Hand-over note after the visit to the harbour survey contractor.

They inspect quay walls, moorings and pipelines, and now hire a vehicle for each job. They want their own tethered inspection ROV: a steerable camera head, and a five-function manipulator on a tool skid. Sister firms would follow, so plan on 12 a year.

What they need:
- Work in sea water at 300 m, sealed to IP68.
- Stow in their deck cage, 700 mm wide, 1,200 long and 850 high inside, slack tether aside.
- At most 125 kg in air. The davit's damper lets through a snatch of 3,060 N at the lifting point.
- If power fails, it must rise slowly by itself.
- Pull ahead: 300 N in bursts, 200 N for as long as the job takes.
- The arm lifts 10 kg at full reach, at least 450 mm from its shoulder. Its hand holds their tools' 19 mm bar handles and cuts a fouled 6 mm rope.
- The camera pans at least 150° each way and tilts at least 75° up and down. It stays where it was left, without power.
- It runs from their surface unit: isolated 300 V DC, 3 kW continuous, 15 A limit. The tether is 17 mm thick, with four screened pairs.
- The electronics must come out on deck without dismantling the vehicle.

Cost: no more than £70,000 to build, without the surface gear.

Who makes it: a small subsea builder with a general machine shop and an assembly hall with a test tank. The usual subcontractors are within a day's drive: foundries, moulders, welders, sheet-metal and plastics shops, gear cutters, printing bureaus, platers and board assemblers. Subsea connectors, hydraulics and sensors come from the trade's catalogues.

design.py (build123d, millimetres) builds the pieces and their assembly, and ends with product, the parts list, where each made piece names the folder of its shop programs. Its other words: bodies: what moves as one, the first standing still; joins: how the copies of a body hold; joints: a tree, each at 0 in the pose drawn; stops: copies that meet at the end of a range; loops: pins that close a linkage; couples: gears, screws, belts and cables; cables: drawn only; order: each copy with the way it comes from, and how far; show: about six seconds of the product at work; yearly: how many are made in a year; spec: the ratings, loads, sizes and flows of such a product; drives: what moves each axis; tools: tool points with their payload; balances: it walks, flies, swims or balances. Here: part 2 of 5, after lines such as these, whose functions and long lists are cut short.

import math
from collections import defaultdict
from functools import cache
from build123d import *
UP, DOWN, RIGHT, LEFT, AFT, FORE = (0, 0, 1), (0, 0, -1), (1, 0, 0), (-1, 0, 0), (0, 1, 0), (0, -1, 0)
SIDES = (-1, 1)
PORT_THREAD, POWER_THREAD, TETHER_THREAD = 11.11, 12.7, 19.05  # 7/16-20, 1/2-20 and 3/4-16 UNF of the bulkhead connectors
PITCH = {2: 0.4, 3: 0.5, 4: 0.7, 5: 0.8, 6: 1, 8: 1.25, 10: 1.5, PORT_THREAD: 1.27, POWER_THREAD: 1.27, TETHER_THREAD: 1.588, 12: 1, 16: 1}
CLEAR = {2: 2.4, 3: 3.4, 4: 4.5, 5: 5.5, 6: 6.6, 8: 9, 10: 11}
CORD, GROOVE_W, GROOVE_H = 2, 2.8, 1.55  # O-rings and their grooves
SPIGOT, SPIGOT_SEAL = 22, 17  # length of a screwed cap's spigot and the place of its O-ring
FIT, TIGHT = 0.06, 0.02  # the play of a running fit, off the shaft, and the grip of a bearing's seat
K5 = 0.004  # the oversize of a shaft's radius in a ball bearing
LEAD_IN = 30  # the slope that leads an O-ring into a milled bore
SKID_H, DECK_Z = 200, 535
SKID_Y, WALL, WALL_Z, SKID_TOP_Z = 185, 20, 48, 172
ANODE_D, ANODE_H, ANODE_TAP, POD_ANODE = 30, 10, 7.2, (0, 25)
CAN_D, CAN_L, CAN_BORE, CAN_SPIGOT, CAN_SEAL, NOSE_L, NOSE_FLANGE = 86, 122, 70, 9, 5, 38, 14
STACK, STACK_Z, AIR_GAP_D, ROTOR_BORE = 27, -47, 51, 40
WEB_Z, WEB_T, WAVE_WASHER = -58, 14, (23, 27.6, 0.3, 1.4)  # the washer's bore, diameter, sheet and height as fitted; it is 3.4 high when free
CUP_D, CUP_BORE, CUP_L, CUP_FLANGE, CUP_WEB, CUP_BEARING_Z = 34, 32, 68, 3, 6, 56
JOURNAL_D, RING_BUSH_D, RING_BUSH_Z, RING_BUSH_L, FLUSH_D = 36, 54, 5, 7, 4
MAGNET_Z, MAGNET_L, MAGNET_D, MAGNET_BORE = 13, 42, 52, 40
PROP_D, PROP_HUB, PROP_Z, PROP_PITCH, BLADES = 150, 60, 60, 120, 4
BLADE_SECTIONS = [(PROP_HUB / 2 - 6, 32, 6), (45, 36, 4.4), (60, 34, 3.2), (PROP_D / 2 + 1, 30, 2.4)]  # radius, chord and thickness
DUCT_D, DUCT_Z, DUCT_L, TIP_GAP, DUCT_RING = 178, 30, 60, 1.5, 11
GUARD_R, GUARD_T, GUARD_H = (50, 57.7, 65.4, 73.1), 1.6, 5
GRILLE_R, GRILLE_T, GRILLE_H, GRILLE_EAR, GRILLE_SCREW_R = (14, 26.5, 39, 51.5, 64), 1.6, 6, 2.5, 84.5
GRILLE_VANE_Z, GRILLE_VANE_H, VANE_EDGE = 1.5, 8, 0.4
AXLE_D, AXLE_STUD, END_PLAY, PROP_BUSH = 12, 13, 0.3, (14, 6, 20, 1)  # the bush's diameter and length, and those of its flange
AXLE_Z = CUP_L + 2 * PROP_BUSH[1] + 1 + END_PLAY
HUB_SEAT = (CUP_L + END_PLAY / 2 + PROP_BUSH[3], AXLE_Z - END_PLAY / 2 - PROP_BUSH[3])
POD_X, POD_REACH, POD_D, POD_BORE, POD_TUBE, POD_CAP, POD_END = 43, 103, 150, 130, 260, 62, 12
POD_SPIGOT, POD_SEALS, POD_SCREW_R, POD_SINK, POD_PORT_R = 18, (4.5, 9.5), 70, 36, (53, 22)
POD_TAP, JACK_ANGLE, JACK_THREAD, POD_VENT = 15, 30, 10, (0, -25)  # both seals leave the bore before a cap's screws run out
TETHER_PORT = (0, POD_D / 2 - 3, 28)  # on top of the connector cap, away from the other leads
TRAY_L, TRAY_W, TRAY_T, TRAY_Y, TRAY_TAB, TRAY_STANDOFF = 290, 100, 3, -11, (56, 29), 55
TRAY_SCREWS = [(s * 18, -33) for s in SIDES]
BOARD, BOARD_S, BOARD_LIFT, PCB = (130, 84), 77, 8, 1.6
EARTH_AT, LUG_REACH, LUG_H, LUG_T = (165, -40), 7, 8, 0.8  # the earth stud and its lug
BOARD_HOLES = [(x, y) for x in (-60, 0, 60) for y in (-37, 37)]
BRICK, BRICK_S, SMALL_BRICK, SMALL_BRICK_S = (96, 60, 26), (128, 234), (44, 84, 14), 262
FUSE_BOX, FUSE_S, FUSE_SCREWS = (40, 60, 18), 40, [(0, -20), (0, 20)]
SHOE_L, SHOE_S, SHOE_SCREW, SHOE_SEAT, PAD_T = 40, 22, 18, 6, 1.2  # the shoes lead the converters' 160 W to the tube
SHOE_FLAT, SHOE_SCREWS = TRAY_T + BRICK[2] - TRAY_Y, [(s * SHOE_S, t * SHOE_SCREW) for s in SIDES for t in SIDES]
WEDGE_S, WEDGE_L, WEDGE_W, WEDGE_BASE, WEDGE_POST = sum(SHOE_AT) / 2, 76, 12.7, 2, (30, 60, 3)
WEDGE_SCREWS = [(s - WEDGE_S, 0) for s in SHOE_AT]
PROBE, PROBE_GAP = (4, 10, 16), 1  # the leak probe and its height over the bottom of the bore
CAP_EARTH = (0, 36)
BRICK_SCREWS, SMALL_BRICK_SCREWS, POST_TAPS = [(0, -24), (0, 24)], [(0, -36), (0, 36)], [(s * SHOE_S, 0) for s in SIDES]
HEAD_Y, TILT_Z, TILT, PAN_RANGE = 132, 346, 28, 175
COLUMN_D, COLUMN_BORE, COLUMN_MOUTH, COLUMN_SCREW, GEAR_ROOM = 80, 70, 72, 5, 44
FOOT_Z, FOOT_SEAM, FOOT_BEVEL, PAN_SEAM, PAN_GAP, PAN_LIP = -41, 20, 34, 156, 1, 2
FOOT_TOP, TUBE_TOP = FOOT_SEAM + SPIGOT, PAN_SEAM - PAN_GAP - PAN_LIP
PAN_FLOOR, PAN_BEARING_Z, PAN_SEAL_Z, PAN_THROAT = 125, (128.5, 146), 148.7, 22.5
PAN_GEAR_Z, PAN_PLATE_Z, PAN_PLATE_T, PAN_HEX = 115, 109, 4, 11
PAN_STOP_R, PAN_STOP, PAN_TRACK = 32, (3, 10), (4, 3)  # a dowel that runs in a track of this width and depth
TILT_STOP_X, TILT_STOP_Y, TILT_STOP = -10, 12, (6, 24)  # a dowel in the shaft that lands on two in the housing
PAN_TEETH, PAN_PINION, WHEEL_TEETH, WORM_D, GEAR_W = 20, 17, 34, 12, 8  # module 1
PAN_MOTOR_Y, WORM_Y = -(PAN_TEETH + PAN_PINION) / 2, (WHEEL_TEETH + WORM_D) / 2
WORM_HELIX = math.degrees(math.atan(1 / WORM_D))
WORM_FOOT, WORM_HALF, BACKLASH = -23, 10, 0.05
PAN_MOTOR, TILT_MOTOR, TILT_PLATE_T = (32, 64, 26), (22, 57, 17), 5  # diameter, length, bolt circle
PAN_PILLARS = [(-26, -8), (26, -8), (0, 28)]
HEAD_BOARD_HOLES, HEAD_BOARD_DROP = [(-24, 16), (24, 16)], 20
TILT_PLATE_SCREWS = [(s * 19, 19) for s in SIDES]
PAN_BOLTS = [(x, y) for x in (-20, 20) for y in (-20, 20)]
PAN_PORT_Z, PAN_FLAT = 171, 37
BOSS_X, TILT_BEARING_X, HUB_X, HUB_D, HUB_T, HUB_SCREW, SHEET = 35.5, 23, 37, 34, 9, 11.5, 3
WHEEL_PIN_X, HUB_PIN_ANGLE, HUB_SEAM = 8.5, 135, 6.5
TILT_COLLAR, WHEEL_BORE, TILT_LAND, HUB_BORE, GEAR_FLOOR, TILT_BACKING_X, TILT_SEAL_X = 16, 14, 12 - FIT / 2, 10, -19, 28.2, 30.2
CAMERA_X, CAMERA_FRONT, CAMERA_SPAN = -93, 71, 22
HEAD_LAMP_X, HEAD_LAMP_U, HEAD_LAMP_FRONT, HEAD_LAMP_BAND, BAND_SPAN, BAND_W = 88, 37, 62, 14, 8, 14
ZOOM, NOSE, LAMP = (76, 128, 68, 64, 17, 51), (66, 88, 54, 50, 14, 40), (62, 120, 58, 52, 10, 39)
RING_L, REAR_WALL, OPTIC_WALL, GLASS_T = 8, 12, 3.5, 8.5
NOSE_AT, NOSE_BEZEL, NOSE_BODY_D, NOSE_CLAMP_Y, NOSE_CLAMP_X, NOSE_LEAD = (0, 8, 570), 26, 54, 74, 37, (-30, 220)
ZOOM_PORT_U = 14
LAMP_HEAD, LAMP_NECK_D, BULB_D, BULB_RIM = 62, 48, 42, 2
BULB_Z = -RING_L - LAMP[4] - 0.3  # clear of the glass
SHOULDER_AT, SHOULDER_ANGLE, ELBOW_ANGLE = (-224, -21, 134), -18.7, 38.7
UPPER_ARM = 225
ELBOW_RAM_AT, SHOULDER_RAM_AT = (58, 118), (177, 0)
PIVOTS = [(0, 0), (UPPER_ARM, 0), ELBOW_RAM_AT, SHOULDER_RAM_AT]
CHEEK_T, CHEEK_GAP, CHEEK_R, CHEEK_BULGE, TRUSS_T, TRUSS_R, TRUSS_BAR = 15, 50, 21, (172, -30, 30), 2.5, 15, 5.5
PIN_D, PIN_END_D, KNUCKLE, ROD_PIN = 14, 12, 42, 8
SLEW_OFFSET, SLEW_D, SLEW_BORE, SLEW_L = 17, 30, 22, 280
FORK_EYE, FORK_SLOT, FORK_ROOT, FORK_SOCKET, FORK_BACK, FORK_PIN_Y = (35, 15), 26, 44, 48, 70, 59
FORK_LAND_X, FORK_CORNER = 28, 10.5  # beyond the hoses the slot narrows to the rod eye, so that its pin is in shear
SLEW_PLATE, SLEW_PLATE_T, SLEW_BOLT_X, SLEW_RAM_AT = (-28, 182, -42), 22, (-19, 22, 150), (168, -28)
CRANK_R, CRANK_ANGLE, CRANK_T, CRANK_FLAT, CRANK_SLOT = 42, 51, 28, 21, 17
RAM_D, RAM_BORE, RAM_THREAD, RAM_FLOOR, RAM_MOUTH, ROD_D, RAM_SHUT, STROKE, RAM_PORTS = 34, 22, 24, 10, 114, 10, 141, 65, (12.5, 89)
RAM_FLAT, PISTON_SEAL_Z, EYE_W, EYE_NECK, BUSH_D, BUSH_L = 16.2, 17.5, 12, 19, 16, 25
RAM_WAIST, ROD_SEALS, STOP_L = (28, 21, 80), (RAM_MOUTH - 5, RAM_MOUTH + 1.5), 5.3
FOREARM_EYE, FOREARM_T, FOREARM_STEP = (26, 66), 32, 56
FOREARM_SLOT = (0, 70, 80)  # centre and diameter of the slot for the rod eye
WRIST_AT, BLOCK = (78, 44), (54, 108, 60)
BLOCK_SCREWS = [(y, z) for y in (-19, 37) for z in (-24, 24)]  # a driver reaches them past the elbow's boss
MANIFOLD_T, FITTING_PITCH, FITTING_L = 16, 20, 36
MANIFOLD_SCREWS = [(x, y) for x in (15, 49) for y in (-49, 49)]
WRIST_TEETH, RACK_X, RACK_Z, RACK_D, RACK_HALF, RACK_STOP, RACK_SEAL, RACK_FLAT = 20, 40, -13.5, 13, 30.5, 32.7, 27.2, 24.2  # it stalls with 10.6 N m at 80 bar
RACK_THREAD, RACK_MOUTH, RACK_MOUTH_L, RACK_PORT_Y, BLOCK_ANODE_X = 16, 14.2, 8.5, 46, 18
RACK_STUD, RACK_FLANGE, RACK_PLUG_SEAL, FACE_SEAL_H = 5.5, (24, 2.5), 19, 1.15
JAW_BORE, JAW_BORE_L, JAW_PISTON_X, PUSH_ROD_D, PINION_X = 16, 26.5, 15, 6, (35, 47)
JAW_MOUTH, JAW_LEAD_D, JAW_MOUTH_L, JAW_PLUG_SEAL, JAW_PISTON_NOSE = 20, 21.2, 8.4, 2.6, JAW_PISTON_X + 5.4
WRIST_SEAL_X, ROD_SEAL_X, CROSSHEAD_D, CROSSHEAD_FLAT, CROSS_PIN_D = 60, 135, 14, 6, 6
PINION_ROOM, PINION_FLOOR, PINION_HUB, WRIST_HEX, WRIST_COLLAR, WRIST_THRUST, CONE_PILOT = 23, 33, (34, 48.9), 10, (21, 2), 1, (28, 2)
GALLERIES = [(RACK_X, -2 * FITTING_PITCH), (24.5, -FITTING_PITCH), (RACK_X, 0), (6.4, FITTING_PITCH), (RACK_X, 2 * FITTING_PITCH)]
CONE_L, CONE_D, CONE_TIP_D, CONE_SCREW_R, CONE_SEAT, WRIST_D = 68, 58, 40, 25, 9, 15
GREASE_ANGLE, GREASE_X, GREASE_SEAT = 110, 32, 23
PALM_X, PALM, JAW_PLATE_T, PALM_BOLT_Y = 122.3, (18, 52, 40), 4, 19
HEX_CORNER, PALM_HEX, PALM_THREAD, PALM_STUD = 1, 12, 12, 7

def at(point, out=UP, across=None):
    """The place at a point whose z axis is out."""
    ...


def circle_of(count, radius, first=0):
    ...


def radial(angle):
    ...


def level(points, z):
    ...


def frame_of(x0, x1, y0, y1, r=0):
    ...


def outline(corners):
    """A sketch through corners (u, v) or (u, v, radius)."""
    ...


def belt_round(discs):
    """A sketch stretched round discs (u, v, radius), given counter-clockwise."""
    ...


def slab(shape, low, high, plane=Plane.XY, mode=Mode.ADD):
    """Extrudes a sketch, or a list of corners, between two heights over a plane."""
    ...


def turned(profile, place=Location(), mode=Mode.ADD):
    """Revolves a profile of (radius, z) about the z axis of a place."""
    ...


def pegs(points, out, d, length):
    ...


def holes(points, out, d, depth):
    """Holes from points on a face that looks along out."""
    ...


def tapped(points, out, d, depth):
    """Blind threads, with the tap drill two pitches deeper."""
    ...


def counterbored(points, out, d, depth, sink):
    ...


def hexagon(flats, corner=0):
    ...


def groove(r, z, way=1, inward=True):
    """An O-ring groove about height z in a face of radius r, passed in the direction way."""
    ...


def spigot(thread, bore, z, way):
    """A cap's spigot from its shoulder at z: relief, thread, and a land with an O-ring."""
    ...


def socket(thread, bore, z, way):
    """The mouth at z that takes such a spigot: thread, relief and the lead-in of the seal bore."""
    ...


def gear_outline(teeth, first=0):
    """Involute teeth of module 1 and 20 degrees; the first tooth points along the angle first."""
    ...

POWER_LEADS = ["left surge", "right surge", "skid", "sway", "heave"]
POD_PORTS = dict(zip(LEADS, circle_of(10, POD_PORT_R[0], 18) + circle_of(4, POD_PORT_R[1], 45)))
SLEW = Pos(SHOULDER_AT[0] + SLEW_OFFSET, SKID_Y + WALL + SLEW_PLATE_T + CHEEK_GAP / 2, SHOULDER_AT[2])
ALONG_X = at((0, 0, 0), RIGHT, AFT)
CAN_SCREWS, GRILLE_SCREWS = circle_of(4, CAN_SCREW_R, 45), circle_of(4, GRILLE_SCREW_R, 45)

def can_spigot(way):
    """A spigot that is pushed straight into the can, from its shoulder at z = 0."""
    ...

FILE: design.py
def make_coupling_cup():
    """The motor's pressure wall, with a journal for the propeller at each end of the magnets. Its wall has 51 MPa at 300 m."""
    r, b, seat, wall, axle, top = CAN_D / 2, CUP_BORE / 2, (22 + TIGHT) / 2, CUP_D / 2, (AXLE_D - FIT) / 2, AXLE_Z + AXLE_STUD
    journal, rim = JOURNAL_D / 2 - FIT, CAN_BORE / 2 - 4
    with BuildPart() as cup:
        turned([(b, -CUP_WEB), (rim, -CUP_WEB), (rim, -CAN_SPIGOT), *can_spigot(-1)[::-1], (r, 0), (r, CUP_FLANGE), (journal, CUP_FLANGE, 1.5), (journal, MAGNET_Z - 0.5), (wall, MAGNET_Z + 1.5),
                (wall, CUP_L - 1), (wall - 1, CUP_L), (axle, CUP_L), (axle, AXLE_Z - 0.3), (axle - 0.3, AXLE_Z), (4, AXLE_Z), (4, top - 0.8), (3.2, top), (0, top),
                (0, CUP_BEARING_Z + 8), (9, CUP_BEARING_Z + 8), (9, CUP_BEARING_Z + 7), (seat, CUP_BEARING_Z + 7), (seat, CUP_BEARING_Z + 0.5), (11.5, CUP_BEARING_Z), (b, CUP_BEARING_Z)])  # a 608 slides in, and the wave washer holds it on the floor
        holes(level(CAN_SCREWS, CUP_FLANGE), UP, CLEAR[4], CUP_FLANGE)
    return cup.part


def make_motor_shaft():
    seat, top = ROTOR_BORE / 2 - 0.02, STACK_Z + STACK + 2
    with BuildPart() as shaft:
        turned([(0, WEB_Z - 8), (5.5, WEB_Z - 8), (6 + K5, WEB_Z - 7.5), (6 + K5, WEB_Z), (8, WEB_Z), (8, STACK_Z - 5), (seat + 2, STACK_Z - 5), (seat + 2, STACK_Z - 2), (seat, STACK_Z - 2), (seat, top - 0.5), (seat - 0.5, top),
                (12, top), (12, MAGNET_Z), (5.98, MAGNET_Z), (5.98, CUP_BEARING_Z - 0.5), (5.5, CUP_BEARING_Z), (4 + K5, CUP_BEARING_Z), (4 + K5, CUP_BEARING_Z + 6.5), (3.5, CUP_BEARING_Z + 7), (0, CUP_BEARING_Z + 7)])
    return shaft.part


def vane(radius, z, thick, high):
    """A ring that tapers to two round edges, so that the water passes it with little loss ahead and astern."""
    edge, flank = high / 2 - VANE_EDGE, high - thick / 2
    section = belt_round([(radius, z - edge, VANE_EDGE), (radius - flank, z, high), (radius, z + edge, VANE_EDGE), (radius + flank, z, high)])
    revolve(Plane.XZ.rotated((0, 0, 45)) * section, Axis.Z)


def make_duct():
    r, throat, top = DUCT_D / 2, PROP_D / 2 + TIP_GAP, CUP_FLANGE + DUCT_RING
    with BuildPart() as duct:
        turned([(throat + 4, DUCT_Z, 4), (r, DUCT_Z, 3.5), (throat + 4.5, DUCT_Z + DUCT_L, 1.2), (throat + 1, DUCT_Z + DUCT_L, 1.2), (throat, PROP_Z + 12), (throat, DUCT_Z + 14, 40)])
        turned(frame_of(PROP_HUB / 2 + 2, CAN_D / 2, CUP_FLANGE, top))
        for k in range(4):
            slab([(35, CUP_FLANGE), (42, CUP_FLANGE), (r - 4, DUCT_Z + 2), (r - 8, DUCT_Z + 16), (throat - 2, DUCT_Z + 16), (35, top)], -3, 3, Plane.XZ.rotated((0, 0, 90 * k)))
        for ring in GUARD_R:  # no lead passes between these rings
            low = top + (ring - GUARD_R[0]) * (DUCT_Z - 2 - top) / (GUARD_R[-1] - GUARD_R[0])
            vane(ring, low + GUARD_H / 2, GUARD_T, GUARD_H)
        for angle in (90 * k + turn for k in range(4) for turn in (30, 60)):
            slab([(GUARD_R[0], top + 1), (throat + 7, DUCT_Z + 3), (throat + 7, DUCT_Z + 7), (GUARD_R[0], top + 4)], -GUARD_T / 2, GUARD_T / 2, Plane.XZ.rotated((0, 0, angle)))
        holes(level(CAN_SCREWS, top), UP, CLEAR[4], DUCT_RING)
        pegs(level(GRILLE_SCREWS, DUCT_Z + DUCT_L), DOWN, 8, DUCT_L - 10)
        holes(level(GRILLE_SCREWS, DUCT_Z + DUCT_L), UP, 2.2, 8.5)
    return duct.part


def make_duct_grille():
    """Keeps fingers, tether and lines out of the duct's mouth; on the surge thrusters it ends inside the frame's stern."""
    throat = PROP_D / 2 + TIP_GAP
    with BuildPart() as grille:
        turned(frame_of(throat, throat + 4, 0, GRILLE_H))
        turned(frame_of(GRILLE_R[0] - GRILLE_T / 2, GRILLE_R[0] + GRILLE_T / 2, 0, GRILLE_H))  # this ring lies in the hub's lee
        for ring in GRILLE_R[1:]:
            vane(ring, GRILLE_VANE_Z, GRILLE_T, GRILLE_VANE_H)
        for k in range(len(GRILLE_SCREWS)):
            spoke = Plane.XY.rotated((0, 0, 45 + 90 * k))
            slab(frame_of(GRILLE_R[0], throat + 2, -GRILLE_T, GRILLE_T), 0, GRILLE_H, spoke)
            slab([(throat + 2, -4), (GRILLE_SCREW_R + 4, -4, 3), (GRILLE_SCREW_R + 4, 4, 3), (throat + 2, 4)], 0, GRILLE_EAR, spoke)
        holes(level(GRILLE_SCREWS, GRILLE_EAR), UP, CLEAR[3], GRILLE_EAR)
    return grille.part


def make_propeller():
    r, (nose, tail), mouth = PROP_HUB / 2, HUB_SEAT, RING_BUSH_Z + RING_BUSH_L
    with BuildPart(mode=Mode.PRIVATE) as blade:
        for radius, chord, thick in BLADE_SECTIONS:
            angle = math.atan(PROP_PITCH / (2 * math.pi * radius))
            with BuildSketch(Plane((radius, 0, PROP_Z), x_dir=(0, math.cos(angle), math.sin(angle)), z_dir=RIGHT)):
                with BuildLine():
                    for s in SIDES:
                        ThreePointArc((-chord / 2, s * 0.6), (0, s * thick / 2), (chord / 2, s * 0.6))
                        Line((s * chord / 2, -0.6), (s * chord / 2, 0.6))
                make_face()
        loft()
        Cylinder(PROP_D / 2, 4 * PROP_Z, rotation=(0, 0, 180), mode=Mode.INTERSECT)
    with BuildPart() as propeller:
        turned([(0, RING_BUSH_Z), (r, RING_BUSH_Z, 1.5), (r, CUP_L + 8, 8), (20, tail + 5), (0, tail + 5)], Rot(0, 0, 45))
        with PolarLocations(0, BLADES):
            add(blade.part)
        for d, top in ((RING_BUSH_D, mouth), (MAGNET_D, MAGNET_Z + MAGNET_L), (MAGNET_BORE, nose), (PROP_BUSH[0], tail)):  # bored in line after sintering
            holes([(0, 0, 0)], DOWN, d, top)
        holes([(0, 0, tail)], DOWN, 27, 5)
        for way in (radial(360 / BLADES * (k + 0.5) + 3) for k in range(BLADES)):  # they pump water through the bushes
            holes([way * r + (0, 0, PROP_Z)], way, FLUSH_D, r / 2)
    return propeller.part


def make_ring_bush():
    b, r = JOURNAL_D / 2, (RING_BUSH_D - FIT) / 2
    with BuildPart() as bush:
        turned([(b + 0.5, 0), (r, 0), (r, RING_BUSH_L - 0.5), (r - 0.5, RING_BUSH_L), (b, RING_BUSH_L), (b, 0.5)])
        holes(level(circle_of(6, (JOURNAL_D + RING_BUSH_D) / 4), RING_BUSH_L), UP, FLUSH_D, RING_BUSH_L)
    return bush.part


# ---- Electronics pod

def make_pod_tube():
    r, b, h = POD_D / 2, POD_BORE / 2, POD_TUBE / 2
    with BuildPart() as tube:
        turned([(b + 0.7, -h), (r, -h), (r, h), (b + 0.7, h), (b, h - 2), (b, 2 - h)])
        for s in SIDES:
            tapped(level(circle_of(6, POD_SCREW_R), s * h), (0, 0, s), 4, POD_TAP)
    return tube.part


def pod_cap(edge):
    r, b = POD_D / 2, (POD_BORE - FIT) / 2
    turned([(0, POD_CAP - POD_END), (b - 5, POD_CAP - POD_END), (b - 5, -POD_SPIGOT), (b - 0.5, -POD_SPIGOT), (b, 1 - POD_SPIGOT), *groove(b, -POD_SEALS[1]), *groove(b, -POD_SEALS[0]), (b, 0), (r, 0), (r, POD_CAP, edge), (0, POD_CAP)])
    for d, depth in ((CLEAR[4], POD_CAP), (14, POD_SINK)):
        holes(level(circle_of(6, POD_SCREW_R), POD_CAP), UP, d, depth)
    for d, depth in ((4, POD_CAP), (14, POD_CAP - JACK_THREAD)):  # two of the cap's screws jack it off the tube here
        holes(level(circle_of(2, POD_SCREW_R, JACK_ANGLE), POD_CAP), UP, d, depth)


def make_tray_cap():
    with BuildPart() as cap:
        pod_cap(15)
        tapped([(*POD_ANODE, POD_CAP)], UP, 5, ANODE_TAP)
        holes([(*POD_VENT, POD_CAP)], UP, PORT_THREAD, POD_END)
    return cap.part


def make_connector_cap():
    with BuildPart() as cap:
        pod_cap(8)
        for lead, point in POD_PORTS.items():
            holes([(*point, POD_CAP)], UP, POWER_THREAD if lead in POWER_LEADS else PORT_THREAD, POD_END)
        holes([TETHER_PORT], FORE, 32, POD_END)
        holes([TETHER_PORT], AFT, TETHER_THREAD, 2 * POD_END)
        tapped(level(TRAY_SCREWS, POD_CAP - POD_END), DOWN, 5, 7.2)
        tapped([(*CAP_EARTH, POD_CAP - POD_END)], DOWN, 4, 7.5)
    return cap.part


def make_tray():
    wide, drop = TRAY_TAB
    with BuildPart() as tray:
        slab([(20, 0), (0, 0, 7), (0, -drop), (TRAY_T, -drop), (TRAY_T, -TRAY_T, 4), (20, -TRAY_T)], -wide / 2, wide / 2, Plane.XZ)
        slab(frame_of(10, TRAY_L, -TRAY_W / 2, TRAY_W / 2, 4), -TRAY_T, 0)
        holes([(0, x, y - TRAY_Y) for x, y in TRAY_SCREWS], LEFT, CLEAR[5], TRAY_T)
        for s, screws in (*[(s, BRICK_SCREWS) for s in BRICK_S], (SMALL_BRICK_S, SMALL_BRICK_SCREWS), (FUSE_S, FUSE_SCREWS), (WEDGE_S, WEDGE_SCREWS), (0, [EARTH_AT])):
            holes([(s + x, y, 0) for x, y in screws], UP, CLEAR[4], TRAY_T)
        holes([(BOARD_S + x, y, 0) for x, y in BOARD_HOLES], UP, 3, TRAY_T)
    return tray.part


def make_heat_shoe():
    r, half = POD_BORE / 2 - PAD_T, BRICK[1] / 2
    with BuildPart() as shoe:
        slab(frame_of(-half, half, -r - 1, -SHOE_FLAT), -SHOE_L / 2, SHOE_L / 2)
        Cylinder(r, SHOE_L, mode=Mode.INTERSECT)
        counterbored([(s * SHOE_SCREW, -r, 0) for s in SIDES], FORE, 4, r, r - SHOE_FLAT - SHOE_SEAT)
    return shoe.part


def make_wedge_post():
    wide, high, wall = WEDGE_POST
    with BuildPart() as post:
        Box(WEDGE_L, wide, high)
        Box(WEDGE_L, wide - 2 * wall, high - 2 * wall, mode=Mode.SUBTRACT)
        holes(level(WEDGE_SCREWS, high / 2), UP, CLEAR[4], high)
    return post.part


def make_wedge_lock():
    """Drawn tight: its screw, reached from the open end of the tube, has raised the middle wedge against the bore."""
    top, half = math.sqrt(POD_BORE ** 2 - WEDGE_W ** 2) / 2 - TRAY_Y - WEDGE_POST[1], WEDGE_SCREWS[1][0] - 7
    side = [(WEDGE_L / 2, 0), (WEDGE_L / 2, WEDGE_BASE), (half, WEDGE_BASE), (half, top - 2.5), (half - 10, top - 2.5), (half - 7.5, top)]
    with BuildPart() as lock:
        slab([*side, *[(-x, z) for x, z in side[::-1]]], -WEDGE_W / 2, WEDGE_W / 2, Plane.XZ)
        pegs([(half, 0, top - 6)], RIGHT, 5.5, 3)
        holes(level(WEDGE_SCREWS, WEDGE_BASE), UP, CLEAR[4], WEDGE_BASE)
    return lock.part


def make_leak_probe():
    thick, wide, high = PROBE
    with BuildPart() as probe:
        slab(frame_of(-thick, 0, -wide / 2, wide / 2), 3, high)
        pegs([(-thick / 2, s * wide / 4, 0) for s in SIDES], UP, 1, 3)
    return probe.part


def make_gap_pad():
    r, half = POD_BORE / 2, BRICK[1] / 2
    with BuildPart() as pad:
        turned(frame_of(r - PAD_T, r, -SHOE_L / 2, SHOE_L / 2))
        slab(frame_of(-half, half, -r - 1, 0), -SHOE_L, SHOE_L, mode=Mode.INTERSECT)
    return pad.part


def make_earth_lug():
    with BuildPart() as lug:
        slab(frame_of(-4.5, 4.5, -LUG_REACH - 2.5, 4.5, 4), 0, LUG_T)
        pegs([(0, -LUG_REACH, 0)], UP, 4, LUG_H)
        holes([(0, 0, 0)], DOWN, 4.3, LUG_T)
    return lug.part


def make_control_board():
    with BuildPart() as board:
        slab(frame_of(-BOARD[0] / 2, BOARD[0] / 2, -BOARD[1] / 2, BOARD[1] / 2), 0, PCB)
        holes(level(BOARD_HOLES, PCB), UP, 3.2, PCB)
    return board.part


# ---- Camera head: a spur pinion walks round the fixed spindle to pan, a self-locking worm tilts

def column_spigot(z, way):
    m, b = (COLUMN_MOUTH - FIT) / 2, (COLUMN_BORE - FIT) / 2
    return [(m, z), (m, z + way * 9), (b, z + way * 10), *groove(b, z + way * SPIGOT_SEAL, way), (b, z + way * (SPIGOT - 0.8)), (b - 0.5, z + way * SPIGOT)]


COLUMN_SCREW_WAYS = (RIGHT, LEFT)
PAN_STOP_Z = PAN_SEAM + PAN_TRACK[1] - 0.5 - PAN_STOP[1]
TILT_STOPS = [(TILT_STOP_X, s * TILT_STOP_Y, -TILT_STOP[0] / 2 - TILT_STOP[1]) for s in SIDES]


def round_column(r, z):
    return [((out[0] * r, out[1] * r, z), out) for out in COLUMN_SCREW_WAYS]


def make_pan_spindle():
    r, top, (low, high), (wide, deep) = COLUMN_D / 2, DECK_Z - TILT_Z, PAN_BEARING_Z, PAN_TRACK
    swing = PAN_RANGE - math.degrees((wide - PAN_STOP[0]) / 2 / PAN_STOP_R)
    with BuildPart() as spindle:
        turned([(0, top), (r, top), (r, PAN_SEAM + 0.5), (r - 0.5, PAN_SEAM), (11, PAN_SEAM), (11, high + 1.5), (10.5, high), (8.5 + K5, high),  # seat of a 3203
                (8.5 + K5, low), (8.1, low), (8.1, low - 1.1), (8.48, low - 1.1), (8.48, PAN_GEAR_Z + GEAR_W + 0.8), (8.1, PAN_GEAR_Z + GEAR_W), (0, PAN_GEAR_Z + GEAR_W)])
        with BuildSketch(Plane.XY.offset(PAN_SEAM)):
            SlotArc(Edge.make_three_point_arc(*[radial(k * swing - 90) * PAN_STOP_R for k in (-1, 0, 1)]), wide)
        extrude(amount=deep, mode=Mode.SUBTRACT)
        slab(hexagon(PAN_HEX - FIT), PAN_GEAR_Z, PAN_GEAR_Z + GEAR_W)
        holes([(0, 0, PAN_GEAR_Z)], DOWN, 7, PAN_PORT_Z - PAN_GEAR_Z)
        holes([(0, r, PAN_PORT_Z)], AFT, 20, r - PAN_FLAT)
        holes([(0, PAN_FLAT, PAN_PORT_Z)], AFT, PORT_THREAD, 14)
        holes([(0, PAN_FLAT, PAN_PORT_Z)], AFT, 9.85, PAN_FLAT + 5)
        tapped(level(PAN_BOLTS, top), UP, 6, 11)
    return spindle.part


def make_pan_housing():
    r, top, (low, high), seat = COLUMN_D / 2, PAN_SEAM - PAN_GAP, PAN_BEARING_Z, (40 - TIGHT) / 2
    with BuildPart() as housing:
        turned([(16.4, top), (r - 0.5, top), (r, top - 0.5), (r, TUBE_TOP), *column_spigot(TUBE_TOP, -1), (COLUMN_BORE / 2 - 2, PAN_FLOOR), (20.4, PAN_FLOOR), (20.05, PAN_FLOOR + 0.4),
                (20.05, low - 1.85), (21.25, low - 1.85), (21.25, low), (seat, low), (seat, high), (17.5, high), (17.5, high + 0.5),  # circlip groove and seat of a 3203
                (PAN_THROAT / 2, high + 0.5), (PAN_THROAT / 2, PAN_SEAL_Z), (16, PAN_SEAL_Z), (16, top - 0.8)])  # the shoulder backs the whole seal
        holes([(0, -PAN_STOP_R, top)], UP, PAN_STOP[0], top - PAN_STOP_Z)
        tapped(level(PAN_PILLARS, PAN_FLOOR), DOWN, 4, 10)
        for point, out in round_column(COLUMN_MOUTH / 2, TUBE_TOP - COLUMN_SCREW):
            tapped([point], out, 3, 8)
    return housing.part


def make_column_tube():
    r, m, b = COLUMN_D / 2, COLUMN_MOUTH / 2, COLUMN_BORE / 2
    with BuildPart() as tube:
        turned([(m, FOOT_SEAM), (r, FOOT_SEAM), (r, TUBE_TOP), (m, TUBE_TOP), (m, TUBE_TOP - 10), (b, TUBE_TOP - 13), (b, TUBE_TOP - SPIGOT - 2), (r - 2.5, TUBE_TOP - SPIGOT - 2),
                (r - 2.5, FOOT_TOP + 2), (b, FOOT_TOP + 2), (b, FOOT_SEAM + 13), (m, FOOT_SEAM + 10)])
        for point, out in round_column(r, FOOT_SEAM + COLUMN_SCREW) + round_column(r, TUBE_TOP - COLUMN_SCREW):
            counterbored([point], out, 3, 6, 2)
    return tube.part


def make_tilt_housing():
    r = COLUMN_D / 2
    with BuildPart() as housing:
        turned([(0, FOOT_Z), (r - 3, FOOT_Z), (r, FOOT_Z + 3), (r, FOOT_SEAM), *column_spigot(FOOT_SEAM, 1), (0, FOOT_TOP)])
        slab([(-r - 1, FOOT_Z + FOOT_BEVEL + 1), (-r - 1, FOOT_Z), (FOOT_BEVEL - r, FOOT_Z)], -r, r, Plane.YZ, Mode.SUBTRACT)
        holes([(0, 0, FOOT_TOP)], UP, GEAR_ROOM, FOOT_TOP - GEAR_FLOOR)
        holes(TILT_STOPS, DOWN, *TILT_STOP)
        holes([(0, WORM_Y, FOOT_TOP)], UP, 16 + TIGHT, FOOT_TOP - WORM_FOOT)  # two 688 slide in, and the tilt plate keeps them
        holes([(0, WORM_Y, FOOT_TOP)], UP, 12, FOOT_TOP - WORM_FOOT + 1)
        for s in SIDES:
            for d, x in ((HUB_D + 2, BOSS_X), (22, TILT_BACKING_X), (21 - TIGHT / 2, TILT_BEARING_X), (17, 0)):  # spot face, seal, a 6801
                holes([(s * r, 0, 0)], (s, 0, 0), d, r - x)
        tapped(level(TILT_PLATE_SCREWS, FOOT_TOP), UP, 4, 9)
        for point, out in round_column(COLUMN_MOUTH / 2, FOOT_SEAM + COLUMN_SCREW):
            tapped([point], out, 3, 8)
    return housing.part

def make_pan_gear():
    with BuildPart() as gear:
        slab(gear_outline(PAN_TEETH), 0, GEAR_W)
        slab(hexagon(PAN_HEX), 0, GEAR_W, mode=Mode.SUBTRACT)
    return gear.part


GROMMET_Y, GROMMET_D = 4, 11


def make_pan_plate():
    with BuildPart() as plate:
        pegs([(0, 0, 0)], UP, COLUMN_BORE - 2, PAN_PLATE_T)
        holes([(0, PAN_MOTOR_Y, PAN_PLATE_T)], UP, 20.2, PAN_PLATE_T)
        holes([(0, GROMMET_Y, PAN_PLATE_T)], UP, GROMMET_D, PAN_PLATE_T)
        holes([(s * PAN_MOTOR[2] / 2, PAN_MOTOR_Y, PAN_PLATE_T) for s in SIDES], UP, CLEAR[3], PAN_PLATE_T)
        holes(level(PAN_PILLARS, PAN_PLATE_T), UP, CLEAR[4], PAN_PLATE_T)
        holes(level(HEAD_BOARD_HOLES, PAN_PLATE_T), UP, 3, PAN_PLATE_T)
    return plate.part


def make_tilt_plate():
    with BuildPart() as plate:
        slab([(-25, 11, 3), (25, 11, 3), (25, 22, 3), (10, 33, 6), (-10, 33, 6), (-25, 22, 3)], 0, TILT_PLATE_T)
        holes([(0, WORM_Y, 0)], DOWN, 11, TILT_PLATE_T)
        holes(level(TILT_PLATE_SCREWS, 0), DOWN, CLEAR[4], TILT_PLATE_T)
        counterbored([(s * TILT_MOTOR[2] / 2, WORM_Y, 0) for s in SIDES], DOWN, 2, TILT_PLATE_T, 2.3)
    return plate.part


HEAD_BOARD = [(28, -18), (33, -6), (33, 6), (29, 17), (22, 25), (13, 30), (13, 11.5), (-13, 11.5), (-13, 30), (-22, 25), (-29, 17), (-33, 6), (-33, -6), (-28, -18), (-18, -27), (-18, -4), (-16, -2), (16, -2), (18, -4), (18, -27)]


def make_head_board():
    with BuildPart() as board:
        slab(HEAD_BOARD, 0, PCB)
        holes(level(HEAD_BOARD_HOLES, PCB), UP, 3.2, PCB)
    return board.part


def make_worm():
    tip, root, slope = WORM_D / 2 + 1, WORM_D / 2 - 1.25, math.tan(math.radians(20))
    half = lambda r: (math.pi / 2 + BACKLASH) / 2 + (r - WORM_D / 2) * slope
    with BuildPart(mode=Mode.PRIVATE) as turn:
        gap = Plane.XZ * outline([(root, -half(root)), (tip + 0.2, -half(tip + 0.2)), (tip + 0.2, half(tip + 0.2)), (root, half(root))])
        sweep(gap, Edge.make_helix(math.pi, math.pi, WORM_D / 2), is_frenet=True)
    with BuildPart() as worm:
        turned([(0, WORM_FOOT), (3.6, WORM_FOOT), (4 + K5, WORM_FOOT + 0.4), (4 + K5, WORM_FOOT + 5), (root - 0.15, WORM_FOOT + 5), (root - 0.15, -WORM_HALF), (tip, -WORM_HALF), (tip, WORM_HALF), (root - 0.15, WORM_HALF),
                (root - 0.15, WORM_HALF + 8), (tip, WORM_HALF + 8), (tip, FOOT_TOP - 6), (5, FOOT_TOP - 6), (5, FOOT_TOP - 5), (4 + K5, FOOT_TOP - 5), (4 + K5, FOOT_TOP - 0.4), (3.6, FOOT_TOP), (0, FOOT_TOP)], Rot(0, 0, 90))
        for k in range(-4, 4):
            add(Pos(0, 0, k * math.pi) * turn.part, mode=Mode.SUBTRACT)
        holes([(0, 0, FOOT_TOP)], UP, 4, 14)
        holes([(tip, 0, FOOT_TOP - 9)], RIGHT, 3, tip)
    return worm.part


def make_worm_wheel():
    twist = math.degrees(GEAR_W * math.tan(math.radians(WORM_HELIX)) / (WHEEL_TEETH / 2))
    with BuildPart() as wheel:
        add(Solid.extrude_linear_with_rotation(Pos(0, 0, -GEAR_W / 2) * gear_outline(WHEEL_TEETH, -twist / 2).face(), (0, 0, -GEAR_W / 2), (0, 0, GEAR_W), twist))
        pegs([(0, 0, GEAR_W / 2)], UP, 20, 9)
        holes([(0, 0, -GEAR_W / 2)], DOWN, WHEEL_BORE, GEAR_W + 9)
        holes([(0, 10, WHEEL_PIN_X)], AFT, 3, 20)
    return wheel.part


TILT_SHAFT_HOLES = [(90, WHEEL_PIN_X, 3), (90 + TILT, TILT_STOP_X, TILT_STOP[0]), *[(TILT + s * HUB_PIN_ANGLE, s * (HUB_X + HUB_T / 2), 3) for s in SIDES]]


def make_tilt_shaft():
    """Each step is smaller than the one before it: a bearing is tight only on its seat, and no cross hole touches a seal's lip."""
    wheel, seat, land, hub, end = WHEEL_BORE / 2 - 0.015, 6 + K5, TILT_LAND / 2, HUB_BORE / 2 - 0.015, HUB_X + HUB_T
    half = [(wheel, TILT_BEARING_X - 0.4), (wheel - 0.3, TILT_BEARING_X), (seat, TILT_BEARING_X), (seat, TILT_BACKING_X), (land, TILT_BACKING_X + 0.5), (land, BOSS_X), (land - 0.5, HUB_X), (hub, HUB_X), (hub, end - 0.5), (hub - 0.5, end), (0, end)]
    collar = [(wheel, 2 - TILT_BEARING_X), (TILT_COLLAR / 2, 2 - TILT_BEARING_X), (TILT_COLLAR / 2, -GEAR_W / 2), (wheel, -GEAR_W / 2)]
    with BuildPart() as shaft:
        turned([*[(r, -z) for r, z in half[::-1]], *collar, *half])
        for angle, z, d in TILT_SHAFT_HOLES:
            holes([radial(angle) * TILT_COLLAR / 2 + (0, 0, z)], radial(angle), d, TILT_COLLAR)
    return shaft.part


def make_tilt_hub():
    r, b = HUB_D / 2, HUB_BORE / 2
    with BuildPart() as hub:
        turned([(b + 0.3, 0), (r, 0, 2), (r, HUB_SEAM), (r - 0.6, HUB_SEAM), (r - 0.6, HUB_SEAM + 1), (r, HUB_SEAM + 1), (r, HUB_T), (b, HUB_T), (b, 0.3)])
        holes([(s * HUB_SCREW, 0, HUB_T) for s in SIDES], UP, 4, HUB_T)
        holes([radial(HUB_PIN_ANGLE) * r + (0, 0, HUB_T / 2)], radial(HUB_PIN_ANGLE), 3, HUB_D)
    return hub.part


def make_camera_bracket():
    with BuildPart() as bracket:
        slab(frame_of(-19, 19, -CAMERA_SPAN - 7, CAMERA_SPAN + 7, 12), 0, SHEET)
        holes([(s * HUB_SCREW, 0, SHEET) for s in SIDES] + [(0, s * CAMERA_SPAN, SHEET) for s in SIDES], UP, CLEAR[4], SHEET)
    return bracket.part


def make_lamp_bracket():
    top = HEAD_LAMP_U + 20
    with BuildPart() as bracket:
        slab([(-22, 0, 20), (2, -top, 6), (26, -top, 6), (26, top, 6), (2, top, 6)], 0, SHEET)
        holes([(s * HUB_SCREW, 0, SHEET) for s in SIDES] + [(HEAD_LAMP_BAND, s * HEAD_LAMP_U + t * BAND_SPAN, SHEET) for s in SIDES for t in SIDES], UP, CLEAR[4], SHEET)
    return bracket.part


# ---- Cameras and lamps: a flat port on a shoulder, sealed round its edge and held by a threaded ring

def port_seal_z(sizes):
    return -RING_L - 0.6 * sizes[4]


def optic_housing(sizes, outside, chamber, port_u=0):
    """chamber: the outside diameter and the ends of the stretch where the wall is turned thin from within."""
    d, length, thread, port, seat, bore = sizes
    t, p, floor = thread / 2, port / 2, REAR_WALL - length
    turned([(0, -length), *outside, (d / 2, -0.8), (d / 2 - 0.8, 0), (t, 0), (t, 2 - RING_L), (t + 0.2, 2 - RING_L), (t + 0.2, -RING_L), (p, -RING_L),
            *groove(p, port_seal_z(sizes), -1, inward=False), (p, -RING_L - seat), (bore / 2, -RING_L - seat), (bore / 2, floor), (0, floor)])
    turned(frame_of(0, chamber[0] / 2 - OPTIC_WALL, *chamber[1:]), mode=Mode.SUBTRACT)
    holes([(0, port_u, -length)], DOWN, PORT_THREAD, REAR_WALL)


def make_zoom_housing():
    r, length = ZOOM[0] / 2, ZOOM[1]
    with BuildPart() as housing:
        optic_housing(ZOOM, [(r - 2, -length), (r, 2 - length)], (ZOOM[0], 20 - length, -32), ZOOM_PORT_U)
    return housing.part


def make_nose_housing():
    r, length = NOSE_BODY_D / 2, NOSE[1]
    with BuildPart() as housing:
        optic_housing(NOSE, [(r - 2, -length), (r, 2 - length), (r, -NOSE_BEZEL), (NOSE[0] / 2, -NOSE_BEZEL)], (NOSE_BODY_D, 20 - length, -28))
    return housing.part


def make_lamp_housing():
    r, length = LAMP_NECK_D / 2, LAMP[1]
    with BuildPart() as housing:
        optic_housing(LAMP, [(r - 2, -length), (r, 2 - length), (r, -LAMP_HEAD - 6), (LAMP[0] / 2, -LAMP_HEAD)], (LAMP[0], 2 - LAMP_HEAD, -25))
        holes([(0, 0, 0)], UP, BULB_D + 0.5, BULB_RIM - BULB_Z)  # seat of an MR13 reflector's rim
    return housing.part


def port_ring(sizes):
    t, eye = sizes[2] / 2, sizes[5] / 2
    turned([(eye, -RING_L), (t - 0.7, -RING_L), (t, 0.7 - RING_L), (t, -1.7), (t - 0.7, -1), (eye + 1.5, -1), (eye, -2.5)])
    holes([(0, s * (t - 3.3), -1) for s in SIDES], UP, 2.5, 3)


def make_zoom_ring():
    with BuildPart() as ring:
        port_ring(ZOOM)
    return ring.part


def make_nose_ring():
    with BuildPart() as ring:
        port_ring(NOSE)
    return ring.part


def make_lamp_ring():
    t, r = LAMP[2] / 2, LAMP[0] / 2 - 0.5
    with BuildPart() as ring:
        turned([(24.5, -RING_L), (t - 0.7, -RING_L), (t, 0.7 - RING_L), (t, -2), (t - 0.8, -2), (t - 0.8, 0), (r, 0), (r, 1.5), (r - 0.5, 2), (26, 2), (24.5, -1)])
    return ring.part


def make_lamp_liner():
    r = (LAMP[3] - 0.2) / 2
    with BuildPart() as liner:
        turned([(21, 0), (r, 0), (r, LAMP[4] - GLASS_T), (24.4, LAMP[4] - GLASS_T), (24.4, 10), (22, 10)])
    return liner.part


def make_port(d, thick):
    r = (d - 2 * FIT) / 2
    with BuildPart() as port:
        turned([(0, 0), (r - 0.5, 0), (r, 1.2), (r, thick), (0, thick)])
    return port.part


def make_zoom_port():
    return make_port(*ZOOM[3:5])


def make_nose_port():
    return make_port(*NOSE[3:5])


CARRIER_FLOOR = 21


def camera_carrier(sizes):
    r, length = sizes[5] / 2 - 0.15, sizes[1] - REAR_WALL - RING_L - sizes[4] - 0.3
    turned([(r - 2, 0), (r, 0), (r, length), (r - 2, length), (r - 2, CARRIER_FLOOR), (0, CARRIER_FLOOR), (0, CARRIER_FLOOR - 3), (r - 2, CARRIER_FLOOR - 3)])
    slab(frame_of(-5, 5, -5, r - 4, 4), 0, CARRIER_FLOOR, mode=Mode.SUBTRACT)
    holes([(s * 10, 0, CARRIER_FLOOR) for s in SIDES], UP, CLEAR[3], 3)


def make_zoom_carrier():
    with BuildPart() as carrier:
        camera_carrier(ZOOM)
    return carrier.part


def make_nose_carrier():
    with BuildPart() as carrier:
        camera_carrier(NOSE)
    return carrier.part


# ---- Arm

def make_slew_plate():
    x0, x1, low = SLEW_PLATE
    top, half = SKID_TOP_Z - SHOULDER_AT[2], SLEW_PLATE_T / 2
    with BuildPart() as plate:
        slab([(x0, top), (x0, low, 6), (x1, low, 6), (x1, top)], -half, half)
        holes([(0, 0, half)], UP, SLEW_D + 0.1, SLEW_PLATE_T)
        holes([(*SLEW_RAM_AT, half)], UP, PIN_END_D, SLEW_PLATE_T)
        tapped([(x, top, 0) for x in SLEW_BOLT_X], AFT, 8, 24)
    return plate.part


CRANK_PIN_Z = (-7, 7)
CRANK_ON_SHAFT = SLEW.position.Y - SHOULDER_AT[1] - FORK_SOCKET


def make_slew_shaft():
    r, b = SLEW_D / 2 - 0.02, SLEW_BORE / 2
    out = radial(90 + CRANK_ANGLE)
    with BuildPart() as shaft:
        turned([(b + 0.5, 0), (r - 0.5, 0), (r, 0.5), (r, SLEW_L - 1), (r - 1, SLEW_L), (b + 0.5, SLEW_L), (b, SLEW_L - 0.5), (b, 0.5)])
        holes([(0, r, FORK_PIN_Y - FORK_SOCKET)], AFT, ROD_PIN, SLEW_D)
        holes([out * r + (0, 0, CRANK_ON_SHAFT + z) for z in CRANK_PIN_Z], out, ROD_PIN, 6)
    return shaft.part


def make_slew_crank():
    with BuildPart() as crank:
        slab([(-CRANK_FLAT, -CRANK_FLAT, 14), (12, -CRANK_FLAT, 10), (CRANK_R + 8.5, -7.5, 7), (CRANK_R + 8.5, 7.5, 7), (20, 9, 8), (8, 18, 14), (-CRANK_FLAT, 18, 18)], -CRANK_T / 2, CRANK_T / 2)
        slab(frame_of(CRANK_SLOT, 2 * CRANK_R, -30, 30), -EYE_W / 2 - 0.5, EYE_W / 2 + 0.5, mode=Mode.SUBTRACT)
        holes([(0, 0, CRANK_T / 2)], UP, SLEW_D, CRANK_T)
        holes([(CRANK_R, 0, CRANK_T / 2)], UP, ROD_PIN, CRANK_T)
        holes([(0, -CRANK_FLAT, z) for z in CRANK_PIN_Z], FORE, ROD_PIN, 10)
    return crank.part


def make_shoulder_fork():
    x0, x1 = SLEW_OFFSET - KNUCKLE / 2, SLEW_OFFSET + KNUCKLE / 2
    with BuildPart() as fork:
        slab([(-15, -22, 15), (FORK_EYE[0] + 11, 9, 12), (x1, FORK_ROOT), (x1, FORK_BACK), (x0, FORK_BACK), (x0, FORK_ROOT, 10), (-15, 10, 20)], -KNUCKLE / 2, KNUCKLE / 2)
        slab(frame_of(-40, FORK_LAND_X, -FORK_SLOT / 2, FORK_SLOT / 2, FORK_CORNER), -FORK_ROOT, 30, Plane.XZ, Mode.SUBTRACT)
        slab(frame_of(-40, FORK_ROOT - 6, -EYE_W / 2 - 0.5, EYE_W / 2 + 0.5, 5.5), 0, 60, Plane.YZ, Mode.SUBTRACT)
        holes([(0, 0, KNUCKLE / 2)], UP, BUSH_D, KNUCKLE)
        holes([(*FORK_EYE, KNUCKLE / 2)], UP, ROD_PIN, KNUCKLE)
        holes([(SLEW_OFFSET, FORK_BACK, 0)], AFT, SLEW_D, FORK_BACK - FORK_SOCKET)
        holes([(SLEW_OFFSET, FORK_BACK, 0)], AFT, SLEW_BORE, FORK_BACK - FORK_ROOT)
        holes([(SLEW_OFFSET, FORK_PIN_Y, KNUCKLE / 2)], UP, ROD_PIN, KNUCKLE)
    return fork.part


def make_cheek():
    with BuildPart() as cheek:
        slab(belt_round([(0, 0, CHEEK_R), CHEEK_BULGE, (UPPER_ARM, 0, CHEEK_R), (*ELBOW_RAM_AT, CHEEK_R)]), 0, CHEEK_T)
        fillet(cheek.edges().filter_by(Plane.XY), 2)
        holes(level(PIVOTS, CHEEK_T), UP, PIN_END_D, CHEEK_T)
    return cheek.part


def make_cheek_truss():
    corners = PIVOTS[:3]
    with BuildPart() as truss:
        slab(belt_round([(*c, TRUSS_R) for c in corners]), 0, TRUSS_T)
        slab(belt_round([(*c, TRUSS_R - TRUSS_BAR) for c in corners]), 0, TRUSS_T, mode=Mode.SUBTRACT)
        pegs(level(corners, 0), UP, 28, TRUSS_T)
        pegs([(*SHOULDER_RAM_AT, 0)], UP, 22, TRUSS_T)
        with BuildSketch():
            for start, angle, length in ((ELBOW_RAM_AT, -90, ELBOW_RAM_AT[1] + 12), (SHOULDER_RAM_AT, 58, 40)):
                with Locations(Location(start, angle)):
                    Rectangle(length, TRUSS_BAR, align=(Align.MIN, Align.CENTER))
        extrude(amount=TRUSS_T)
        holes(level(PIVOTS, TRUSS_T), UP, CLEAR[6], TRUSS_T)
    return truss.part


def make_pivot_pin():
    r, e, mid, end = (PIN_D - FIT) / 2, PIN_END_D / 2 - 0.02, CHEEK_GAP / 2, CHEEK_GAP / 2 + CHEEK_T
    half = [(r, mid - 0.3), (r - 0.3, mid), (e, mid), (e, end - 0.4), (e - 0.4, end), (0, end)]
    with BuildPart() as pin:
        turned([*half, *[(u, -z) for u, z in half[::-1]]])
        for s in SIDES:
            tapped([(0, 0, s * end)], (0, 0, s), 6, 14)
    return pin.part


@cache
def make_sleeve(bore, d, length):
    with BuildPart() as sleeve:
        turned(frame_of(bore / 2, d / 2, 0, length))
    return sleeve.part


WASHER_T, SPACER_L, COLLAR_L = ((CHEEK_GAP - w) / 2 - 0.2 for w in (KNUCKLE, RAM_D, CRANK_T))


def make_thrust_washer():
    return make_sleeve(PIN_D + 0.2, 40, WASHER_T)


def make_trunnion_spacer():
    return make_sleeve(PIN_D + 0.2, 21, SPACER_L)


def make_slew_collar():
    return make_sleeve(SLEW_D + 0.2, 40, COLLAR_L)


def make_ram_barrel():
    r, b, port, (waist, low, high) = RAM_D / 2, RAM_BORE / 2, RAM_PORTS[1], RAM_WAIST
    with BuildPart() as barrel:
        turned([(0, -13), (r - 2, -13), (r, -11), (r, low), (waist / 2, low), (waist / 2, high), (r, high), (r, RAM_MOUTH), *socket(RAM_THREAD, RAM_BORE, RAM_MOUTH, -1),
                (b, port + 4.5), (b + 0.6, port + 2.8), (b + 0.6, port - 2.8), (b, port - 4.5), (b, RAM_FLOOR), (0, RAM_FLOOR)])  # the relief lifts the port's edge off the piston's seal
        holes([(r, 0, 0)], RIGHT, BUSH_D, RAM_D)
        holes([(0, r, z) for z in RAM_PORTS], AFT, 10, r - RAM_FLAT)
        holes([(0, r, z) for z in RAM_PORTS], AFT, 5, 7)
    return barrel.part


def make_ram_gland():
    r, top = RAM_D / 2, GLAND_TOP
    with BuildPart() as gland:
        turned([(ROD_D / 2, top), (r - 1, top), (r, top - 1), (r, RAM_MOUTH), *spigot(RAM_THREAD, RAM_BORE, RAM_MOUTH, -1), (8, RAM_MOUTH - SPIGOT), (8, PISTON_TOP + STROKE),
                (ROD_D / 2, PISTON_TOP + STROKE), *[corner for z in ROD_SEALS for corner in groove(ROD_D / 2, z, inward=False)]])  # seal and wiper
        holes([(s * 11, 0, top) for s in SIDES], UP, 3, 2.5)
    return gland.part


PISTON_TOP, GLAND_TOP, ROD_END = PISTON_SEAL_Z + 4.5, RAM_MOUTH + 4.5, RAM_SHUT - EYE_NECK


def make_ram_rod():
    r = (ROD_D - FIT) / 2
    stud = lambda z, way: [(u, z + way * s) for u, s in ((r, -0.8), (r - 0.3, 0), (3.1, 0), (3.1, 2.5), (4, 2.5), (4, 9.2), (3.2, 10), (0, 10))]
    with BuildPart() as rod:
        turned([*stud(PISTON_TOP, -1)[::-1], *stud(ROD_END, 1)])
    return rod.part


def make_ram_piston():
    p = (RAM_BORE - FIT) / 2
    with BuildPart() as piston:
        turned([(4, RAM_FLOOR), (7, RAM_FLOOR), (7, RAM_FLOOR + 3), (p - 0.4, RAM_FLOOR + 3), (p, RAM_FLOOR + 3.8), *groove(p, PISTON_SEAL_Z), (p, PISTON_TOP), (4, PISTON_TOP)])
    return piston.part


def make_rod_eye():
    with BuildPart() as eye:
        slab([(-7, -EYE_NECK), (7, -EYE_NECK), (8.5, -6), (8.5, 8.5, 8), (-8.5, 8.5, 8), (-8.5, -6)], -EYE_W / 2, EYE_W / 2, Plane.YZ)
        holes([(EYE_W / 2, 0, 0)], RIGHT, ROD_PIN + 0.05, EYE_W)
        holes([(0, 0, -EYE_NECK)], DOWN, 8, 12)
        holes([(0, 0, -EYE_NECK)], DOWN, 6.75, EYE_NECK)
    return eye.part


def make_forearm():
    x, y = WRIST_AT
    y0, y1 = y - BLOCK[1] / 2, y + BLOCK[1] / 2
    with BuildPart() as forearm:
        slab([(0, y0), (x, y0), (x, y1), (46, y1, 8), (15, 72, 12), (-12, 6)], -FOREARM_T / 2, FOREARM_T / 2)
        pegs([(0, 0, -KNUCKLE / 2)], UP, 38, KNUCKLE)
        fillet([e for e in forearm.edges().filter_by(Axis.Z) if abs(e.center().length - 19) < 0.01 and abs(e.length - FOREARM_T) < 0.01], 9)
        slab(frame_of(FOREARM_STEP, x, y0, y1), -BLOCK[2] / 2, BLOCK[2] / 2)
        holes([(*FOREARM_SLOT[:2], EYE_W / 2 + 0.5)], UP, FOREARM_SLOT[2], EYE_W + 1)
        holes([(0, 0, KNUCKLE / 2)], UP, PIN_D, KNUCKLE)
        holes([(*FOREARM_EYE, FOREARM_T / 2)], UP, ROD_PIN, FOREARM_T)
        holes([(x, y + u, z) for u, z in BLOCK_SCREWS], RIGHT, CLEAR[5], x - FOREARM_STEP)
    return forearm.part


def lead_in(point, out, d):
    """A cone from the diameter d at a point down into a bore."""
    turned([(0, 0), (d / 2, 0), (d / 2 - 2, -2 / math.tan(math.radians(LEAD_IN))), (0, -2 / math.tan(math.radians(LEAD_IN)))], at(point, out, DOWN), Mode.SUBTRACT)


RACK_PORT_SEALS = [(RACK_X, s * (RACK_PORT_Y + 2 * FITTING_PITCH) / 2) for s in SIDES]


def make_wrist_block():
    length, wide, high = BLOCK
    with BuildPart() as block:
        slab(frame_of(0, length, -wide / 2, wide / 2), -high / 2, high / 2)
        for d, depth in ((JAW_BORE, JAW_BORE_L), (12, JAW_BORE_L + 4), (PUSH_ROD_D + 0.1, length)):
            holes([(0, 0, 0)], LEFT, d, depth)
        turned([(0, 0), (JAW_MOUTH / 2, 0), (JAW_MOUTH / 2, JAW_MOUTH_L), (0, JAW_MOUTH_L + JAW_MOUTH / 2)], ALONG_X * Rot(0, 0, 90), Mode.SUBTRACT)  # leads the piston's seal past the port
        lead_in((0, 0, 0), LEFT, JAW_LEAD_D)
        holes([(length, 0, 0)], RIGHT, PINION_ROOM, length - PINION_FLOOR)
        holes([(length, 0, 0)], RIGHT, CONE_PILOT[0], CONE_PILOT[1] + GROOVE_H)  # the cone's pilot presses an O-ring on this floor
        holes([(RACK_X, wide / 2, RACK_Z)], AFT, RACK_D, wide)
        for s, (x, y) in zip(SIDES, GALLERIES[1::2]):
            out = (0, s, 0)
            for d, depth in ((RACK_PLUG_SEAL, FACE_SEAL_H), (RACK_THREAD, RACK_STUD + 1.5), (RACK_THREAD - PITCH[RACK_THREAD], RACK_MOUTH_L)):
                holes([(RACK_X, s * wide / 2, RACK_Z)], out, d, depth)
            lead_in((RACK_X, s * (wide / 2 - RACK_MOUTH_L), RACK_Z), out, RACK_MOUTH)
            holes([(RACK_X, s * RACK_PORT_Y, high / 2)], UP, 3, high / 2 - RACK_Z)
            holes([(x, y, high / 2)], UP, 3, high / 2 + 1.5)
            for d, depth in ((3.8, wide / 2), (5, 20), (6, 11)):
                holes([(x, s * wide / 2, 0)], out, d, depth)
        holes([(*GALLERIES[2], high / 2)], UP, 3, high / 2)  # drain
        for points, d in ((GALLERIES[1:4], 7), (RACK_PORT_SEALS, 13)):
            holes(level(points, high / 2), UP, d, FACE_SEAL_H)
        tapped([(0, y, z) for y, z in BLOCK_SCREWS], LEFT, 5, 13)
        tapped([(length, y, z) for y, z in circle_of(3, CONE_SCREW_R, 30)], RIGHT, 4, 8)
        tapped(level(MANIFOLD_SCREWS, high / 2), UP, 4, 13)
        tapped([(BLOCK_ANODE_X, 0, -high / 2)], DOWN, 5, ANODE_TAP)
    return block.part


def make_manifold():
    length, wide, _ = BLOCK
    with BuildPart() as manifold:
        slab(frame_of(0, length, -wide / 2, wide / 2, 2), 0, MANIFOLD_T)
        for x, y in GALLERIES:
            holes([(0, y, MANIFOLD_T / 2)], LEFT, 4.2, x + 2)
            holes([(0, y, MANIFOLD_T / 2)], LEFT, 5, 6.3)
            holes([(x, y, 0)], DOWN, 3, MANIFOLD_T / 2)
        holes(level(MANIFOLD_SCREWS, MANIFOLD_T), UP, CLEAR[4], MANIFOLD_T)
    return manifold.part


RACK_PITCH_Y = -RACK_Z - WRIST_TEETH / 2
RACK_GAPS = range(-7, 8)


def make_rack_piston():
    r, slope = (RACK_D - FIT) / 2, math.tan(math.radians(20))
    half = lambda y: (math.pi / 2 + BACKLASH) / 2 + y * slope
    with BuildPart() as rack:
        turned([(0, -RACK_STOP), (4, -RACK_STOP), (4, -RACK_HALF), (r - 0.4, -RACK_HALF), (r, 0.8 - RACK_HALF), *groove(r, -RACK_SEAL), *groove(r, RACK_SEAL),
                (r, RACK_HALF - 0.8), (r - 0.4, RACK_HALF), (4, RACK_HALF), (4, RACK_STOP), (0, RACK_STOP)])  # its ends stop the wrist on the plugs
        slab(frame_of(RACK_PITCH_Y + 1, RACK_D, -RACK_FLAT, RACK_FLAT), -r, r, Plane.YZ, Mode.SUBTRACT)
        for k in RACK_GAPS:
            slab([(RACK_PITCH_Y + y, k * math.pi + s * half(y)) for y, s in ((-1.25, -1), (1, -1), (1, 1), (-1.25, 1))], -r, r, Plane.YZ, Mode.SUBTRACT)
    return rack.part


def make_rack_plug():
    """The wrist cylinder's end cap and the rack's stop; its flange presses an O-ring into the block's counterbore."""
    t, (flange, thick) = RACK_THREAD / 2, RACK_FLANGE
    with BuildPart() as plug:
        turned([(0, -RACK_STUD), (t - 0.6, -RACK_STUD), (t, 0.6 - RACK_STUD), (t, -1.5), (t - 0.7, -1.5), (t - 0.7, 0), (flange / 2, 0), (flange / 2, thick - 0.5), (flange / 2 - 0.5, thick), (0, thick)])
        holes([(s * 4.5, 0, thick) for s in SIDES], UP, 3, thick)
    return plug.part


def make_wrist_shaft():
    """A hexagon at each end, for the pinion and the palm; a nut draws the palm onto the shoulder."""
    r, b, t, nut, (low, high), (collar, thick) = (WRIST_D - FIT) / 2, PUSH_ROD_D / 2 + 0.1, PALM_THREAD / 2, PALM_X + PALM[0], PINION_HUB, WRIST_COLLAR
    end = nut + PALM_STUD
    with BuildPart() as shaft:
        turned([(0, high), (collar / 2, high), (collar / 2, high + thick), (r, high + thick), *groove(r, WRIST_SEAL_X), (r, PALM_X), (t - 0.7, PALM_X),
                (t - 0.7, nut), (t, nut), (t, end - 0.6), (t - 0.6, end), (0, end)])
        slab(hexagon(WRIST_HEX - FIT, HEX_CORNER), low + 0.5, high)
        slab(hexagon(PALM_HEX), PALM_X, nut - 2)
        holes([(0, 0, end)], UP, 2 * b, end)
        turned(frame_of(0, b + 1.5, ROD_SEAL_X - GROOVE_W / 2, ROD_SEAL_X + GROOVE_W / 2), mode=Mode.SUBTRACT)
    return shaft.part


def make_wrist_pinion():
    """Case-hardened, and wholly in oil."""
    low, high = PINION_HUB
    with BuildPart() as pinion:
        pegs([(0, 0, low)], UP, WRIST_D, high - low)
        slab(gear_outline(WRIST_TEETH, -90), *PINION_X)
        slab(hexagon(WRIST_HEX, HEX_CORNER), low, high, mode=Mode.SUBTRACT)
    return pinion.part


def make_wrist_cone():
    pilot, back = (CONE_PILOT[0] - FIT) / 2, -CONE_PILOT[1]
    with BuildPart() as cone:
        turned([(WRIST_D / 2 + 0.02, back + 1.2), (WRIST_D / 2 + 0.5, back), (pilot - 0.3, back), (pilot, back + 0.4), (pilot, 0), (CONE_D / 2, 0), (CONE_D / 2, CONE_SEAT),
                (CONE_TIP_D / 2 - 0.5, CONE_L - 14), (CONE_TIP_D / 2 - 0.5, CONE_L), (WRIST_D / 2 + 0.02, CONE_L)])
        for d, depth in ((CLEAR[4], CONE_L), (13, CONE_L - CONE_SEAT)):
            holes(level(circle_of(3, CONE_SCREW_R, 30), CONE_L), UP, d, depth)
        for d, floor in ((8, GREASE_SEAT), (3, GREASE_SEAT - 10), (3 - PITCH[3], 0)):  # greases the shaft outside its seal
            holes([radial(GREASE_ANGLE) * CONE_D / 2 + (0, 0, GREASE_X)], radial(GREASE_ANGLE), d, CONE_D / 2 - floor)
    return cone.part
